Subject: Quick coupling for our 1-1/2 inch transfer lines

Hello,

We run quayside wash-down and transfer lines for water, light oils and mild cleaning liquids. Crews change hoses many times a day. We need the female half of a cam-and-groove coupling, with a socket for the hose adapter at one end and a female pipe thread at the other. Our present couplings can be left half shut, or are knocked open when a hose is dragged past.

It has to fit what we own. The adapters follow A-A-59326, size 1-1/2: 53.4 mm across, with a groove of 42.9 mm root diameter and 11.1 mm radius, centred 17.5 mm from the nose. Our stores hold that standard's gasket, 41.3 x 55.6 x 6.35 mm. The pipes have parallel G 1-1/2 male threads and flat ends, and we fit couplings with an ordinary wrench.

Working pressure is 17 bar, and we test every line at 22.5 bar. Liquids reach 80 °C and the air is salty. The clear passage should be at least 34 mm.

A person in gloves must be able to close it without tools, with no more than 120 N on each handle. It must lock by itself when closed. Opening must take a deliberate extra action on each side, at no more than 30 N. A 100 N snag at the end of a handle must not open it. Crews vent the line before parting it. Nothing should come off that can be dropped in the water.

Outlets sit side by side, so the shut coupling, with anything loose on it, must stay within a 180 mm circle round the pipe. Please keep it under 0.75 kg.

We expect to take 20,000 a year. This is a middle-priced product: we will pay for a long life in salt air, but not for show.

Regards,
Purchasing, harbour services

## Design

**What the adapter pushes with**

The adapter and its groove are given, so two cams must reach through the socket wall, draw the nose onto the gasket and hold it there. The line test governs strength. At 22.5 bar on the full 53.4 mm the thrust is 2,240 mm² × 2.25 MPa = 5,040 N, or 2,520 N a cam. The squeezed gasket adds about 590 N a cam, an estimate still to be tested. The cam will bear on the groove's flank at about 45°, so each cam and pin carries (2,520 + 590) / 0.71 = 4,400 N. At the working pressure of 17 bar the same sum gives 3,500 N.

The other loads come from people: 120 N on a handle to close it, and a 100 N snag that tries to open it.

**A cam that goes past its high point**

Each arm turns on a pin 32.5 mm from the pipe axis. The cam is a circle of 7.7 mm radius, its centre 2.7 mm off the pivot. I could let the arm stop at the cam's high point, where the squeeze is greatest, but there the load has no lever to hold the arm in, and vibration would work against the latch alone. So the arm shuts 26° past the high point. The gasket is squeezed 1.05 mm on the way and rests at 0.8 mm. Shut, the thrust passes 0.7 mm to the closing side of the pivot: at 17 bar, 3,500 N × 0.7 mm = 2.5 N·m pushes the arm home. With the adapter pushed 0.3 mm toward the cam, about 0.4 mm of that lever remains. The latch then guards against knocks and snags and doesn't carry the pressure.

The contact lies 2.5 mm inside the groove's lip. With the adapter pushed 0.3 mm off centre, all that a 54 mm socket allows, 1.2 mm is left. The price is that the cam rides over the lip on its way in. It does so against the gasket alone, before there is pressure.

Lifted 123°, until the neck meets the rim, the cam stands 0.2 mm outside the socket bore. It is clear of the bore from about 115°.

**Arms that fold along the pipe**

The arm reaches 70 mm from its pivot to give the hand leverage. If it lay straight out when shut, the pair would span 2 × (32.5 + 70) = 205 mm and break the 180 mm circle. Folded down along the pipe, their backs are 103 mm apart. The cost is that they reach 27.5 mm past the threaded end, so that stretch of pipe must be free of large fittings.

**A latch that needs no memory**

A clip pin through each arm is cheap, but someone has to remember it, and it can be dropped. A sprung ball locks by itself but holds only by its spring. A 100 N snag at 70 mm becomes 100 × 70 / 16.7 = 420 N at a latch that bears 16.7 mm from the pivot, and no spring near that strength releases at 30 N. So I use a plunger that slides along the arm and hooks behind a bar on the body. Its flat back takes the snag and the spring only moves it.

The nose overlaps the bar by 2.3 mm and the plunger travels 4 mm, which leaves 1.7 mm to spare. In closing, a bevel rides over the bar. A 45° bevel jams once friction reaches tan 22.5° = 0.41, which dry stainless steel can exceed. At 22° the limit is about 0.65, so I take 22° and crown the bar's underside to suit the turning nose.

The spring is 4 mm across, of 0.6 mm wire in 316, since 304 resists salt less well. It gives about 7 N at rest and 16 N at full pull. As 316 wire is a little weaker, I checked its stress at full pull: 8 × 16 N × 3.4 mm / (π × 0.6³ mm³) = 640 MPa, or about 810 MPa at the inside of the coils, half the wire's tensile strength of roughly 1,600 MPa. That will do for a steady load, but the spring's life over years of openings must still be tested. It lies in a trough in the plunger and pushes against a 2 mm grooved pin across the arm, which also limits the stroke. A wire ring in the plunger's eye gives a gloved finger its hold, and the same pull, turned outward, lifts the arm.

**Keeping liquid in at both ends**

The gasket sits in a 56 mm recess below the 54 mm socket, so the bore's edge retains it. The cam windows start 3 mm above the recess, outside the seal. Parallel pipe threads don't seal by themselves. Sealant would have to be renewed at each refit, so I put a 2 mm rubber washer against the flat pipe end, in a relief behind the thread. Both seals are nitrile, which suits oils and water and is good to about 100 °C. The flow hole between them is 38 mm.

**Metal and how to shape it**

Aluminium would save weight but corrodes in salt air, so the body, arms, plungers and pins are 316 stainless steel. Turning the body from bar would need 85 mm stock, 2.8 kg of it for a coupling of about 0.6 kg. At 20,000 a year a wax die pays for itself, so the body is investment cast with ears, windows and latch bars in place. The socket, recess and thread are turned, and the pin holes are drilled and reamed. Walls are 3.25 mm at the socket, 3.5 mm round the recess and 2.75 mm at the thread relief. The sunk marking panel leaves 2.45 mm, which the foundry must watch. Ten flats, 54 mm across, weigh about 23 g less than a hexagon of the same size, though each flat is narrower.

The arms are also investment cast. Cam face and both holes are then cut in one set-up, because the throw between them sets the gasket squeeze. The plungers are cast to size, with 0.25 mm of play a side to allow for cast faces.

The pivot pins are 6.44 mm in diameter. If the ears take the load 1 mm in from their faces, bending is 2,200 N × 3.8 mm / 26.2 mm³ = 320 MPa. Soft 316 yields near 205 MPa, so the pins are cut from cold-drawn wire, which can yield above 500 MPa, with a knurl at one end to grip one ear. The rings are coiled from 301 spring wire. The gasket is compression moulded and the washer cut from sheet. Only the grooved pins, 2 x 12 mm to ISO 8745, are bought as standard.

**Putting it together**

1. Press the spring into the plunger's trough, whose ends hold it compressed.
2. Slide the plunger into the arm, nose first, from under the thumb tongue, and drive the grooved pin across.
3. Wind the ring through the eye and check that the plunger returns.
4. Fold the gasket and the washer into their recesses.
5. Set each arm between its ears and drive the pivot pin, smooth end first, until it is flush.
6. Shut the arms on a gauge adapter and test for leaks.

**Against the request**

- Adapter, gasket and pipe thread: met. The socket leaves 0.3 mm a side round the adapter.
- Fitting by wrench: met, on opposite flats 54 mm apart, with the arms lifted out of the way.
- 17 bar and the 22.5 bar test: to be tested. I estimate about 160 MPa in the ears at test pressure, against roughly 205 MPa at yield.
- 80 °C: met for the materials, as nitrile is good to about 100 °C. How much squeeze the gasket keeps after long heat must be tested.
- Mild cleaning liquids: not shown. Nitrile must be checked against those in use.
- Salt air: to be tested. The 316 pieces, springs included, suit it, but the rings, in 301, resist salt less well.
- Long life at many changes a day: not shown. Wear of cams, pins and latches must be tested.
- Passage of 34 mm: met, 38 mm.
- Closing at 120 N: to be tested. I estimate 90 N dry at 60 mm from the pivot, but badly galled faces could need about 150 N and miss the target. A little oil helps greatly, but this stays open: the cam needs a face hardened or coated against galling.
- Locks by itself, with a separate release on each side: met as drawn. In closing, the nose has 0.7 − 0.25 = 0.45 mm to snap in, and the castings' tolerances must still be added up against that.
- Left half shut: still possible. An arm 3° short of shut may still be unlatched, yet stands only 4 mm out at the tip, so the plunger needs a mark that shows until it snaps in.
- Release at 30 N: to be tested. The spring asks for 16 N, and friction comes on top.
- 100 N snag on a handle: met by calculation on the arm itself, with about 140 MPa at the root of the nose, against 205 MPa at yield. Missed if the snag catches a ring, because that can draw the latch and lift the arm, even under pressure. Before release the rings must give way to 316 pull tabs that a gloved finger can draw but a dragged hose can't hook, and both the snag and the 30 N pull must be tried on them. Their shape has still to be worked out: on a shut arm less than 9 mm lies between the latch's eye and the pipe, too little for a gloved finger, so the finger's hold must lie elsewhere, where no hose can catch it.
- No loose pieces: met. Pins, springs and rings are all captive. The socket's edge overlaps the gasket by 0.8 mm a side, and the thread keeps the washer.
- 180 mm circle: met, about 151 mm with both rings thrown straight out.
- 0.75 kg: met, about 75 cm³ of steel at 8 g/cm³, or 0.6 kg.
- Middle price: not costed. Castings and machining must be quoted first.

The model still has the wire rings, not the pull tabs that must replace them before release.

Some weak spots stay. The latch has 0.7 mm of room to snap in, plus 0.25 mm of play in the arm, so a shut arm can move about 3° before the bar stops it. A snagged ring can draw the latch, after which only the cam's closing moment holds the arm. Nothing stops a crew from opening a line under pressure, so venting first remains a rule. The arms have no return spring and swing freely until latched, so they may need holding up while the adapter goes in.

design.py (build123d, millimetres) builds the pieces and their assembly, and ends with product, the parts list, where each made piece names the folder of its shop programs. Its other words: bodies: what moves as one, the first standing still; joins: how the copies of a body hold; joints: a tree, each at 0 in the pose drawn; stops: copies that meet at the end of a range; springs: their two ends; order: each copy with the way it comes from, and how far; show: about six seconds of the product at work; yearly: how many are made in a year; spec: the ratings, loads, sizes and flows of such a product.

FILE: design.py
"""Self-locking cam-and-groove coupler, type D, 1-1/2 inch, in stainless steel."""
from math import acos, atan2, cos, degrees, hypot, radians, sin, tan

from build123d import *


# Edge breaks and radii of the castings
TIP, EDGE, CORNER, ROOT, BLEND = 0.2, 0.5, 0.8, 1, 1.5

# Body, outside; heights from the threaded end
HEIGHT = 61
RIM_D, RIM_Z = 64.5, 56
WALL_D, WALL_Z, WALL_TOP = 60.5, 32.5, 54
BAND_D, BAND_Z, BAND_TOP = 63, 18.5, 30.5
FLATS, ACROSS_FLATS = 10, 54
PANEL_W, PANEL_H, PANEL_Z, PANEL_DEPTH, PANEL_R = 24, 16, 43, 0.8, 2
PLATE_W, PLATE_H, PLATE_T = 19, 11.5, 0.2
EAR_R, EAR_W, EAR_TAPER = 16.5, 28, 2.3
PIVOT_X, PIVOT_Z, PIVOT_D = 32.5, 42.5, 6.5
CATCH_X, CATCH_W, CATCH_Z, CATCH_TOP, CATCH_BEVEL = 40, 20, 23.5, 30, 2
CATCH_T = 3.8  # the bar that the latch hooks behind, with 0.7 of room for the nose to snap in
RAMP_Z, RAMP_TOP, RAMP_R = 23.7, 26.8, 18  # its underside is a ramp, crowned to follow the nose's bevel as the arm turns
WINDOW_W, WINDOW_TOP = 10.6, 52  # lets the cam through the wall
EAR_X = CATCH_X - EAR_R

# Cam, and the groove of the 1-1/2 inch adapter of A-A-59326 (MIL-C-27487) that it seats in
GROOVE_D, GROOVE_R, GROOVE_L = 42.9, 11.1, 17.5  # taken as its root, its radius, and its middle from the adapter's nose
CAM_R, CAM_THROW, CAM_ANGLE = 7.7, 2.7, 30  # passes the groove's lip against the gasket alone, and shuts 26 degrees past its high point
CAM_AT = (-CAM_THROW * cos(radians(CAM_ANGLE)), -CAM_THROW * sin(radians(CAM_ANGLE)))
# Shut, it bears on the flank at 45 degrees, 2.5 from the lip
FLANK = acos((GROOVE_D / 2 + GROOVE_R - PIVOT_X - CAM_AT[0]) / (GROOVE_R - CAM_R))
GROOVE_Z = PIVOT_Z + CAM_AT[1] + (GROOVE_R - CAM_R) * sin(FLANK)

# Body, inside
SOCKET_D = 54  # takes that standard's 53.4 mm adapter
GASKET_ID, GASKET_OD, GASKET_T = 41.3, 55.6, 6.35  # that standard's gasket
GASKET_SHORE, SQUEEZE = 60, 0.8  # squeezed 1.05 at the high point; a dry arm shuts with about 90 N
RECESS_D, RECESS_H, FLOW_D = 56, 6.5, 38  # gasket recess and flow hole
SEAT_Z = round(GROOVE_Z - GROOVE_L + SQUEEZE - GASKET_T, 1)
THREAD_D, THREAD_PITCH, THREAD_L = 47.8, 25.4 / 11, 15  # pipe thread G 1-1/2 to ISO 228-1
RELIEF_D, SHOULDER_Z = 48.5, 17.5  # thread relief, which also keeps the thread washer
WASHER_ID, WASHER_OD, WASHER_T = 39, 48.3, 2  # seals on the end of the pipe

# Cam arm as it hangs shut: origin on the pivot, x outward
NECK_W, NECK_L, NECK_DEPTH, NECK_FLARE, NECK_ANGLE = 10, 20.3, 8, 2, 50
NOTCH_X, NOTCH_Z, NOTCH_R = CATCH_X - PIVOT_X, -11.5, 3
BOX_X, BOX_Z, BOX_W, BOX_L = -0.5, -22, 12, 28
BACK_X, BACK_W, BACK_T, BACK_R, KNEE_Z, TIP_Z = 19, 16, 5.5, 3, -17, -70
SWING = 123  # degrees from shut until the neck meets the rim

# Latch: origin on the inner upper edge of the arm's box
PLUNGER_W, PLUNGER_H = 5.5, 11.5
NOSE_L, NOSE_T, NOSE_ROOT = 5.5, 3.5, 2  # reaches 2 behind the catch bar
NOSE_ANGLE = 22
EYE_R, EYE_Z, TAIL_Z = 5.5, -33.5, -29
EYE_D = 7.5
STROKE, PLAY = 4, 0.25  # the plunger's travel, and its play a side
COLLAR_W, COLLAR_L, FLANGE_T = 8, 24, 2  # the collar runs in a T-slot and stops on the flange at its end
RETAINER_D, RETAINER_X, RETAINER_Z = 2, 4.5, -20  # grooved pin to ISO 8745, driven flush as the spring's seat
RIDGE_D = 2.08
SPRING_D, SPRING_WIRE, SPRING_COILS, SPRING_L, SPRING_FREE = 4, 0.6, 13, 15.5, 18.5  # 7 N at rest, 16 N pulled
TROUGH_W, TROUGH_Y = 4.4, -0.9  # the spring's bed in one side of the plunger
TROUGH_L = SPRING_L + 0.2  # its ends hold the spring compressed until the pin's chamfer lifts it off the rear ledges
CHANNEL_W, CHANNEL_DEPTH = PLUNGER_W + 2 * PLAY, PLUNGER_H + PLAY
COLLAR_T = BOX_X + PLUNGER_H - NOTCH_X - PLAY
COLLAR_X, EYE_X = PLUNGER_H - COLLAR_T / 2, PLUNGER_H - EYE_R
SPRING_Z = RETAINER_Z + RETAINER_D / 2

# Pivot pin, driven flush at one end, where the ram lands on the ear
PIN_R, PIN_L = PIVOT_D / 2 - 0.03, 26
KNURL_R, KNURL_Z, LEAD = PIVOT_D / 2 + 0.05, 19, 0.3  # the knurl grips that ear, 2 short of the arm; each step has a lead-in
PIN_PROFILE = [(0, 0), (PIN_R - LEAD, 0), (PIN_R, 3 * LEAD), (PIN_R, KNURL_Z - LEAD), (KNURL_R, KNURL_Z),
               (KNURL_R, PIN_L - LEAD), (KNURL_R - LEAD, PIN_L), (0, PIN_L)]

# Pull ring, wound close
RING_R, RING_WIRE, RING_TURNS = 17.5, 2.3, 2.9
RING_PITCH = RING_WIRE + 0.01

POSE = 50
RING_POSES = [(14.5, 1.05), (10.6, 1.85)]


def tangent(x, z, side):
    """The angle on the cam at which a flat from this point runs into it."""
    dx, dz = x - CAM_AT[0], z - CAM_AT[1]
    return degrees(atan2(dz, dx) + side * acos(CAM_R / hypot(dx, dz))) % 360


CAM_FROM, CAM_TO = tangent(BACK_X, KNEE_Z, 1), tangent(0, NOTCH_Z, -1)


def ears():
    """One pair of ears, with the catch bar between their lower ends."""
    with BuildSketch() as bar:
        with BuildLine():
            ramp = RadiusArc((CATCH_X - CATCH_T, RAMP_Z), (CATCH_X, RAMP_TOP), -RAMP_R)
            Polyline(ramp @ 1, (CATCH_X, CATCH_TOP), (CATCH_X - CATCH_T, CATCH_TOP), ramp @ 0)
        make_face()
        for corner, radius in ((ramp @ 0, TIP), (ramp @ 1, CORNER), ((CATCH_X, CATCH_TOP), CATCH_BEVEL)):
            fillet(bar.vertices().sort_by_distance(corner)[0], radius)
    with BuildPart() as pair:
        with BuildSketch(Plane.XZ) as catch:
            Polygon((EAR_X, CATCH_Z), (CATCH_X - CATCH_BEVEL, CATCH_Z), (CATCH_X, CATCH_Z + CATCH_BEVEL),
                    (CATCH_X, PIVOT_Z), (EAR_X, PIVOT_Z), align=None)
            fillet([v for v in catch.vertices() if v.X > PIVOT_X and v.Y < CATCH_TOP], BLEND)
        extrude(amount=CATCH_W / 2, both=True)
        sides = pair.edges().filter_by(Axis.Y, reverse=True)
        fillet(sides - sides.group_by(Axis.X)[0] - sides.group_by(Axis.Z)[-1], CORNER)
        with BuildSketch(Plane.XY.offset(PIVOT_Z)) as boss, Locations((EAR_X, 0)):
            Polygon((0, -EAR_W / 2), (EAR_R - EAR_TAPER, -EAR_W / 2), (EAR_R, -CATCH_W / 2),
                    (EAR_R, CATCH_W / 2), (EAR_R - EAR_TAPER, EAR_W / 2), (0, EAR_W / 2), align=None)
            fillet(boss.vertices().group_by(Axis.X)[1], CORNER)
        revolve(axis=Axis((EAR_X, 0, PIVOT_Z), (0, 1, 0)))
        with BuildSketch(Plane.XZ):
            Rectangle(HEIGHT, HEIGHT, align=Align.MIN)
            add(bar.sketch, mode=Mode.SUBTRACT)
        extrude(amount=WINDOW_W / 2, both=True, mode=Mode.SUBTRACT)
    return pair.part


def panel():
    """The dish that is sunk into the wall round the marking plate."""
    with BuildPart() as plate:
        with BuildSketch(Plane.XZ), Locations((0, PANEL_Z)):
            Rectangle(PLATE_W, PLATE_H)
        extrude(amount=WALL_D)
        Cylinder(WALL_D / 2 - PANEL_DEPTH + PLATE_T, 2 * HEIGHT, mode=Mode.INTERSECT)
    with BuildPart() as dish:
        with BuildSketch(Plane.XZ), Locations((0, PANEL_Z)):
            RectangleRounded(PANEL_W, PANEL_H, PANEL_R + EDGE)
        extrude(amount=WALL_D)
        Cylinder(WALL_D / 2 - PANEL_DEPTH, 2 * HEIGHT, mode=Mode.SUBTRACT)
        fillet(dish.faces().sort_by(Axis.Y)[-1].edges(), PANEL_R)
        add(plate.part, mode=Mode.SUBTRACT)
    return dish.part


def make_body():
    with BuildPart() as body:
        # wrench end, with its corners chamfered
        with BuildSketch():
            RegularPolygon(ACROSS_FLATS / 2, FLATS, major_radius=False)
        extrude(amount=BAND_Z)
        with BuildSketch(Plane.XZ), Locations((ACROSS_FLATS / 2 - EDGE, 0)):
            Polygon((0, 0), (2 * BLEND, 0), (2 * BLEND, BLEND), align=None)
        revolve(axis=Axis.Z, mode=Mode.SUBTRACT)
        # band, wall and rim
        with BuildSketch(Plane.XZ) as outside:
            Polygon((0, BAND_Z), (BAND_D / 2, BAND_Z), (BAND_D / 2, BAND_TOP), (WALL_D / 2, WALL_Z), (WALL_D / 2, WALL_TOP),
                    (RIM_D / 2, RIM_Z), (RIM_D / 2, HEIGHT - EDGE), (RIM_D / 2 - EDGE, HEIGHT), (0, HEIGHT), align=None)
            fillet([v for v in outside.vertices() if v.X > 0 and v.Y <= RIM_Z], BLEND)
        revolve(axis=Axis.Z)
        fillet(body.edges().filter_by(GeomType.LINE).filter_by_position(Axis.Z, BAND_Z - EDGE, BAND_Z + EDGE), CORNER)
        # ears and marking panel
        with PolarLocations(0, 2):
            add(ears())
        fillet([e for e in body.edges(Select.NEW) if abs(e.center().Y) > WINDOW_W / 2 + EDGE], ROOT)
        add(panel(), mode=Mode.SUBTRACT)
        fillet(body.edges(Select.NEW), EDGE)
        # thread, relief, flow hole, gasket recess and socket
        with BuildSketch(Plane.XZ):
            Polygon((0, 0), (THREAD_D / 2 + EDGE, 0), (THREAD_D / 2, EDGE), (THREAD_D / 2, THREAD_L),
                    (RELIEF_D / 2, THREAD_L), (RELIEF_D / 2, SHOULDER_Z), (FLOW_D / 2, SHOULDER_Z), (FLOW_D / 2, SEAT_Z),
                    (RECESS_D / 2, SEAT_Z), (RECESS_D / 2, SEAT_Z + RECESS_H), (SOCKET_D / 2, SEAT_Z + RECESS_H),
                    (SOCKET_D / 2, HEIGHT - EDGE), (SOCKET_D / 2 + EDGE, HEIGHT), (0, HEIGHT), align=None)
        revolve(axis=Axis.Z, mode=Mode.SUBTRACT)
        # cam windows and pivot holes
        with BuildSketch(Plane.YZ), Locations((0, CATCH_TOP)):
            RectangleRounded(WINDOW_W, WINDOW_TOP - CATCH_TOP, CORNER, align=(Align.CENTER, Align.MIN))
        extrude(amount=PIVOT_X, both=True, mode=Mode.SUBTRACT)
        with BuildSketch(Plane.XZ), Locations((PIVOT_X, PIVOT_Z), (-PIVOT_X, PIVOT_Z)):
            Circle(PIVOT_D / 2)
        extrude(amount=EAR_W / 2, both=True, mode=Mode.SUBTRACT)
    return body.part


def make_cam_arm():
    neck_top = Plane(Location((BACK_X, 0, KNEE_Z), (0, 90 - CAM_FROM, 0)))
    with BuildPart() as back:
        with Locations((BACK_X, 0, NOTCH_Z)):
            Box(BACK_T, BACK_W, NOTCH_Z - TIP_Z, align=(Align.MAX, Align.CENTER, Align.MAX))
        fillet(back.edges() - back.edges().group_by(Axis.X)[0] - back.edges().group_by(Axis.Z)[-1], BACK_R)
        fillet(back.edges().group_by(Axis.X)[0] - back.edges().group_by(Axis.Z)[-1], BLEND)
    with BuildPart() as arm:
        # handle: the latch box under a wider back, which runs on as a thumb tongue
        with BuildSketch(Plane.XZ) as box:
            Polygon((BOX_X, BOX_Z), (BOX_X, BOX_Z - BOX_L), (BACK_X - BACK_R, BOX_Z - BOX_L), (BACK_X - BACK_R, NOTCH_Z),
                    (NOTCH_X, NOTCH_Z), (NOTCH_X, BOX_Z), align=None)
            fillet(box.vertices(), CORNER)
        extrude(amount=BOX_W / 2, both=True)
        fillet(arm.edges().filter_by(Axis.Y, reverse=True), EDGE)
        add(back.part)
        # shoulders, which flare from the neck
        with BuildSketch(Plane.XY.rotated((0, NECK_ANGLE, 0)).offset(-NECK_DEPTH)):
            Polygon((0, 0), (NECK_L, 0), (NECK_L, NECK_W / 2), (NECK_L + NECK_FLARE, BACK_W / 2), (0, BACK_W / 2), align=None)
            mirror(about=Plane.XZ)
        extrude(amount=NECK_L, mode=Mode.SUBTRACT)
        split(bisect_by=neck_top, keep=Keep.BOTTOM)
        # cam and neck
        with BuildSketch(Plane.XZ) as neck:
            with BuildLine():
                cam = CenterArc(CAM_AT, CAM_R, CAM_FROM, CAM_TO - CAM_FROM)
                Polyline(cam @ 1, (0, NOTCH_Z), (NOTCH_X, NOTCH_Z), (NOTCH_X, BOX_Z), (BACK_X, KNEE_Z), cam @ 0)
            make_face()
            fillet(neck.vertices().filter_by_position(Axis.Y, NOTCH_Z - EDGE, NOTCH_Z + EDGE), NOTCH_R)
        extrude(amount=NECK_W / 2, both=True)
        fillet(arm.faces().filter_by(neck_top)[0].edges().sort_by(Axis.X)[1:], CORNER)
        # T-slot for the plunger, open toward the body
        with BuildSketch(Plane.XY.offset(BOX_Z - BOX_L)), Locations((BOX_X, 0)):
            Rectangle(CHANNEL_DEPTH, CHANNEL_W, align=(Align.MIN, Align.CENTER))
        extrude(amount=BOX_L + CORNER, mode=Mode.SUBTRACT)
        with BuildSketch(Plane.XY.offset(BOX_Z - BOX_L)), Locations((BOX_X + COLLAR_X, 0)):
            RectangleRounded(COLLAR_T + 2 * PLAY, COLLAR_W + 2 * PLAY, EDGE)
        extrude(amount=BOX_L - FLANGE_T, mode=Mode.SUBTRACT)
        # holes for the pivot pin and the retaining pin
        with BuildSketch(Plane.XZ):
            Circle(PIVOT_D / 2)
            with Locations((BOX_X + RETAINER_X, BOX_Z + RETAINER_Z)):
                Circle(RETAINER_D / 2)
        extrude(amount=BOX_W / 2, both=True, mode=Mode.SUBTRACT)
    return arm.part


def make_latch_plunger():
    slot_w = RETAINER_D + 2 * PLAY
    with BuildPart() as plunger:
        # blade with bevelled nose and eye; its back is guided right up to the nose, so that it does not cock
        with BuildSketch(Plane.XZ) as blade:
            Polygon((0, NOSE_L - NOSE_T * tan(radians(NOSE_ANGLE))), (0, TAIL_Z), (EYE_X, EYE_Z - EYE_R), (PLUNGER_H, EYE_Z),
                    (PLUNGER_H, 0), (NOSE_T, 0), (NOSE_T, NOSE_L), align=None)
            fillet(blade.vertices().group_by(Axis.X)[0], CORNER)
            fillet(blade.vertices().sort_by(Axis.Y)[-1], TIP)
            fillet(blade.vertices().sort_by_distance((NOSE_T, 0))[0], NOSE_ROOT)
            with Locations((EYE_X, EYE_Z)):
                Circle(EYE_R)
            fillet(blade.vertices().sort_by_distance((0, EYE_Z))[0], BLEND)
        extrude(amount=PLUNGER_W / 2, both=True)
        # the eye's mouths are rounded to lead the ends of the ring's wire in
        with Locations(Location((EYE_X, 0, EYE_Z), (90, 0, 0))):
            Hole(EYE_D / 2)
        fillet(plunger.edges(Select.NEW).filter_by(GeomType.CIRCLE), EDGE)
        # collar
        with BuildSketch(Plane.XY.offset(-FLANGE_T)), Locations((COLLAR_X, 0)):
            RectangleRounded(COLLAR_T, COLLAR_W, EDGE)
        extrude(amount=-COLLAR_L)
        # the spring's trough, and the narrower slot whose end meets the retaining pin at full stroke
        with BuildSketch(Plane.XY.offset(SPRING_Z + SPRING_L)), Locations((RETAINER_X, TROUGH_Y - PLUNGER_W / 2)):
            SlotCenterToCenter(PLUNGER_W, TROUGH_W, rotation=90)
        extrude(amount=-TROUGH_L, mode=Mode.SUBTRACT)
        with BuildSketch(Plane.XZ), Locations((RETAINER_X, RETAINER_Z - PLAY + STROKE / 2)):
            SlotCenterToCenter(STROKE, slot_w, rotation=90)
        extrude(amount=PLUNGER_W / 2, both=True, mode=Mode.SUBTRACT)
    return plunger.part


def make_pivot_pin():
    with BuildPart() as pin:
        with BuildSketch(Plane.XZ):
            Polygon(*PIN_PROFILE, align=None)
        revolve(axis=Axis.Z)
    return pin.part


def make_retaining_pin():
    with BuildPart() as pin:
        with BuildSketch(Plane.XZ):
            Polygon((0, 0), (RETAINER_D / 2 - LEAD, 0), (RETAINER_D / 2, LEAD), (RETAINER_D / 2, BOX_W / 2),
                    (RIDGE_D / 2, BOX_W), (0, BOX_W), align=None)
        revolve(axis=Axis.Z)
    return pin.part


def make_pull_ring():
    with BuildPart() as ring:
        with BuildLine():
            coil = Helix(RING_PITCH, RING_TURNS * RING_PITCH, RING_R)
        with BuildSketch(Plane(coil @ 0, z_dir=coil % 0)):
            Circle(RING_WIRE / 2)
        sweep(is_frenet=True)
    return ring.part


def tube(outside, inside, length):
    with BuildPart() as piece:
        with BuildSketch():
            Circle(outside / 2)
            Circle(inside / 2, mode=Mode.SUBTRACT)
        extrude(amount=length)
    return piece.part


def make_latch_spring():
    return tube(SPRING_D, SPRING_D - 2 * SPRING_WIRE, SPRING_L)


def make_gasket():
    return tube(GASKET_OD, GASKET_ID, GASKET_T)


def make_thread_washer():
    return tube(WASHER_OD, WASHER_ID, WASHER_T)


ARMS = [Rot(0, 0, turn) * Pos(PIVOT_X, 0, PIVOT_Z) * Rot(0, -POSE, 0) for turn in (0, 180)]
LATCHES = [arm * Pos(BOX_X, 0, BOX_Z) for arm in ARMS]
RINGS = [latch * Pos(EYE_X, 0, EYE_Z) * Rot(0, POSE + droop, 0) * Pos(RING_R, 0, -turns * RING_PITCH) * Rot(0, 0, 180 - 360 * turns)
         for latch, (droop, turns) in zip(LATCHES, RING_POSES)]

if __name__ == "__main__":
    arm, plunger, spring = make_cam_arm(), make_latch_plunger(), make_latch_spring()
    pivot, retainer, ring = make_pivot_pin(), make_retaining_pin(), make_pull_ring()
    assembly = Compound(children=[
        Location() * make_body(),  # Body-1
        Location((0, 0, SEAT_Z)) * make_gasket(),  # Gasket-1
        Location((0, 0, SHOULDER_Z - WASHER_T)) * make_thread_washer(),  # Thread washer-1
        *[place * arm for place in ARMS],  # Cam arm
        *[place * Location((0, EAR_W / 2 - PIN_L, 0), (-90, 0, 0)) * pivot for place in ARMS],  # Pivot pin
        *[place * plunger for place in LATCHES],  # Latch plunger
        *[place * Location((RETAINER_X, TROUGH_Y, SPRING_Z)) * spring for place in LATCHES],  # Latch spring
        *[place * Location((RETAINER_X, BOX_W / 2, RETAINER_Z), (90, 0, 0)) * retainer for place in LATCHES],  # Retaining pin
        *[place * ring for place in RINGS],  # Pull ring
    ])


def point(place, *xyz):
    return (place * Pos(*xyz)).position


def both(seconds, **moves):
    return {"move": {f"{joint} {n}": to for joint, to in moves.items() for n in (1, 2)}, "seconds": seconds}


bodies, joins, joints, stops, springs, order, loads = {"body": ["Body-1"]}, [], [], [], [], [], []
for n, (hinge, latch) in enumerate(zip(ARMS, LATCHES), 1):
    arm, plunger, spring = f"Cam arm-{n}", f"Latch plunger-{n}", f"Latch spring-{n}"
    pivot, retainer, ring = f"Pivot pin-{n}", f"Retaining pin-{n}", f"Pull ring-{n}"
    across, pull, outward = -Plane(latch).y_dir, -Plane(latch).z_dir, [hinge.position.X / PIVOT_X, 0, 0]
    bodies |= {f"arm {n}": [arm, retainer, spring], f"plunger {n}": [plunger], f"ring {n}": [ring]}
    joins += [[pivot, "Body-1", "press"], [retainer, arm, "press"]]
    # The latch holds the arm only when shut; elsewhere the arm swings freely by hand
    # The ring is pulled only to open; in shutting, the bevels push the plunger back by themselves
    joints += [{"name": f"cam {n}", "type": "hinge", "on": "body", "moves": f"arm {n}", "at": hinge.position, "axis": across,
                "range": [-POSE, SWING - POSE], "after": {f"latch {n}": STROKE}, "holds_by": [plunger, "Body-1"], "posed": True, "lifted": True},
               {"name": f"latch {n}", "type": "slide", "on": f"arm {n}", "moves": f"plunger {n}", "at": point(latch, EYE_X, 0, 0),
                "axis": pull, "range": [0, STROKE], "lifted": True},
               {"name": f"ring {n}", "type": "hinge", "on": f"plunger {n}", "moves": f"ring {n}", "at": point(latch, EYE_X, 0, EYE_Z),
                "axis": across, "slack": True}]
    stops += [{"joint": f"cam {n}", "at": -POSE, "between": [arm, "Body-1"]},
              {"joint": f"cam {n}", "at": SWING - POSE, "between": [arm, "Body-1"]},
              {"joint": f"latch {n}", "at": 0, "between": [plunger, arm]},
              {"joint": f"latch {n}", "at": STROKE, "between": [plunger, retainer]}]
    springs += [{"copy": spring, "from": [f"arm {n}", point(latch, RETAINER_X, TROUGH_Y, SPRING_Z)],
                 "to": [f"plunger {n}", point(latch, RETAINER_X, TROUGH_Y, SPRING_Z + SPRING_L)]}]
    # The spring is pressed into its trough on the bench, and goes into the arm caged there
    order += [{"group": f"latch {n}", "steps": [{"put": [plunger]}, {"put": [spring], "from": across, "travel": 10}]},
              {"group": f"handle {n}", "steps": [{"put": [arm]}, {"put": [f"@latch {n}"], "from": pull, "travel": 60},
                                                 {"put": [retainer], "from": across, "travel": 16}, {"put": [ring], "along": plunger}]},
              {"put": [f"@handle {n}"], "from": outward, "travel": 30},
              {"put": [pivot], "from": -across, "travel": 30}]
    loads += [{"on": pivot, "newtons": 3500, "way": [cos(FLANK) * outward[0], 0, sin(FLANK)]},  # one cam's thrust from 17 bar and the gasket
              {"joint": f"cam {n}", "newtons": 150},  # a hand works the cam against the adapter
              {"joint": f"latch {n}", "newtons": 150}]

STEEL = {"material": "stainless steel 316", "finish": "stainless steel"}
NITRILE = {"material": "rubber NBR", "finish": "black rubber"}

product = {
    "name": "Self-locking cam-and-groove coupler, type D, 1-1/2 inch",
    "yearly": 20000,
    "pieces": {
        "Body": {"folder": "body", **STEEL},
        "Cam arm": {"folder": "cam_arm", **STEEL},
        "Pivot pin": {"folder": "pivot_pin", **STEEL},
        "Latch plunger": {"folder": "latch_plunger", **STEEL},
        "Latch spring": {"folder": "latch_spring", **STEEL},
        "Retaining pin": {"bought": f"grooved pin ISO 8745 {RETAINER_D}x{BOX_W}", **STEEL},
        "Pull ring": {"folder": "pull_ring", "material": "stainless spring steel 301", "finish": "stainless steel"},
        "Gasket": {"folder": "gasket", **NITRILE},
        "Thread washer": {"folder": "thread_washer", **NITRILE}},
    "bodies": bodies, "joins": joins, "joints": joints, "stops": stops, "springs": springs,
    # Gasket and washer are folded to pass the bore, and spring out in their recesses
    "order": [{"put": ["Body-1"]}, {"put": ["Gasket-1"], "from": [0, 0, 1], "travel": 45},
              {"put": ["Thread washer-1"], "from": [0, 0, -1], "travel": 25}, *order],
    "show": [both(1.2, cam=SWING - POSE, ring=-26),  # open: the cams clear the socket
             both(1.4, cam=22.5 - POSE), both(0.5, cam=3 - POSE, latch=2.3), both(0.1, cam=-POSE),  # the noses ride over the catches
             both(0.1, latch=0), both(0.9, latch=0),  # they snap in and hold
             both(0.6, latch=STROKE), both(0.9, cam=0, ring=0), both(0.3, latch=0)],  # a pull on the rings frees the arms
    # The sealed passage ends at the gasket, on which the mating adapter bears
    "spec": {"grams": 600, "mates": [["Body-1", "G1-1/2"]], "loads": [{"in": "Body-1", "bar": 17}, *loads],
             "flows": [{"of": "water", "bar": 17, "in": [0, 0, 2], "out": [0, 0, SEAT_Z + GASKET_T - 1], "bore": 36}]},
}
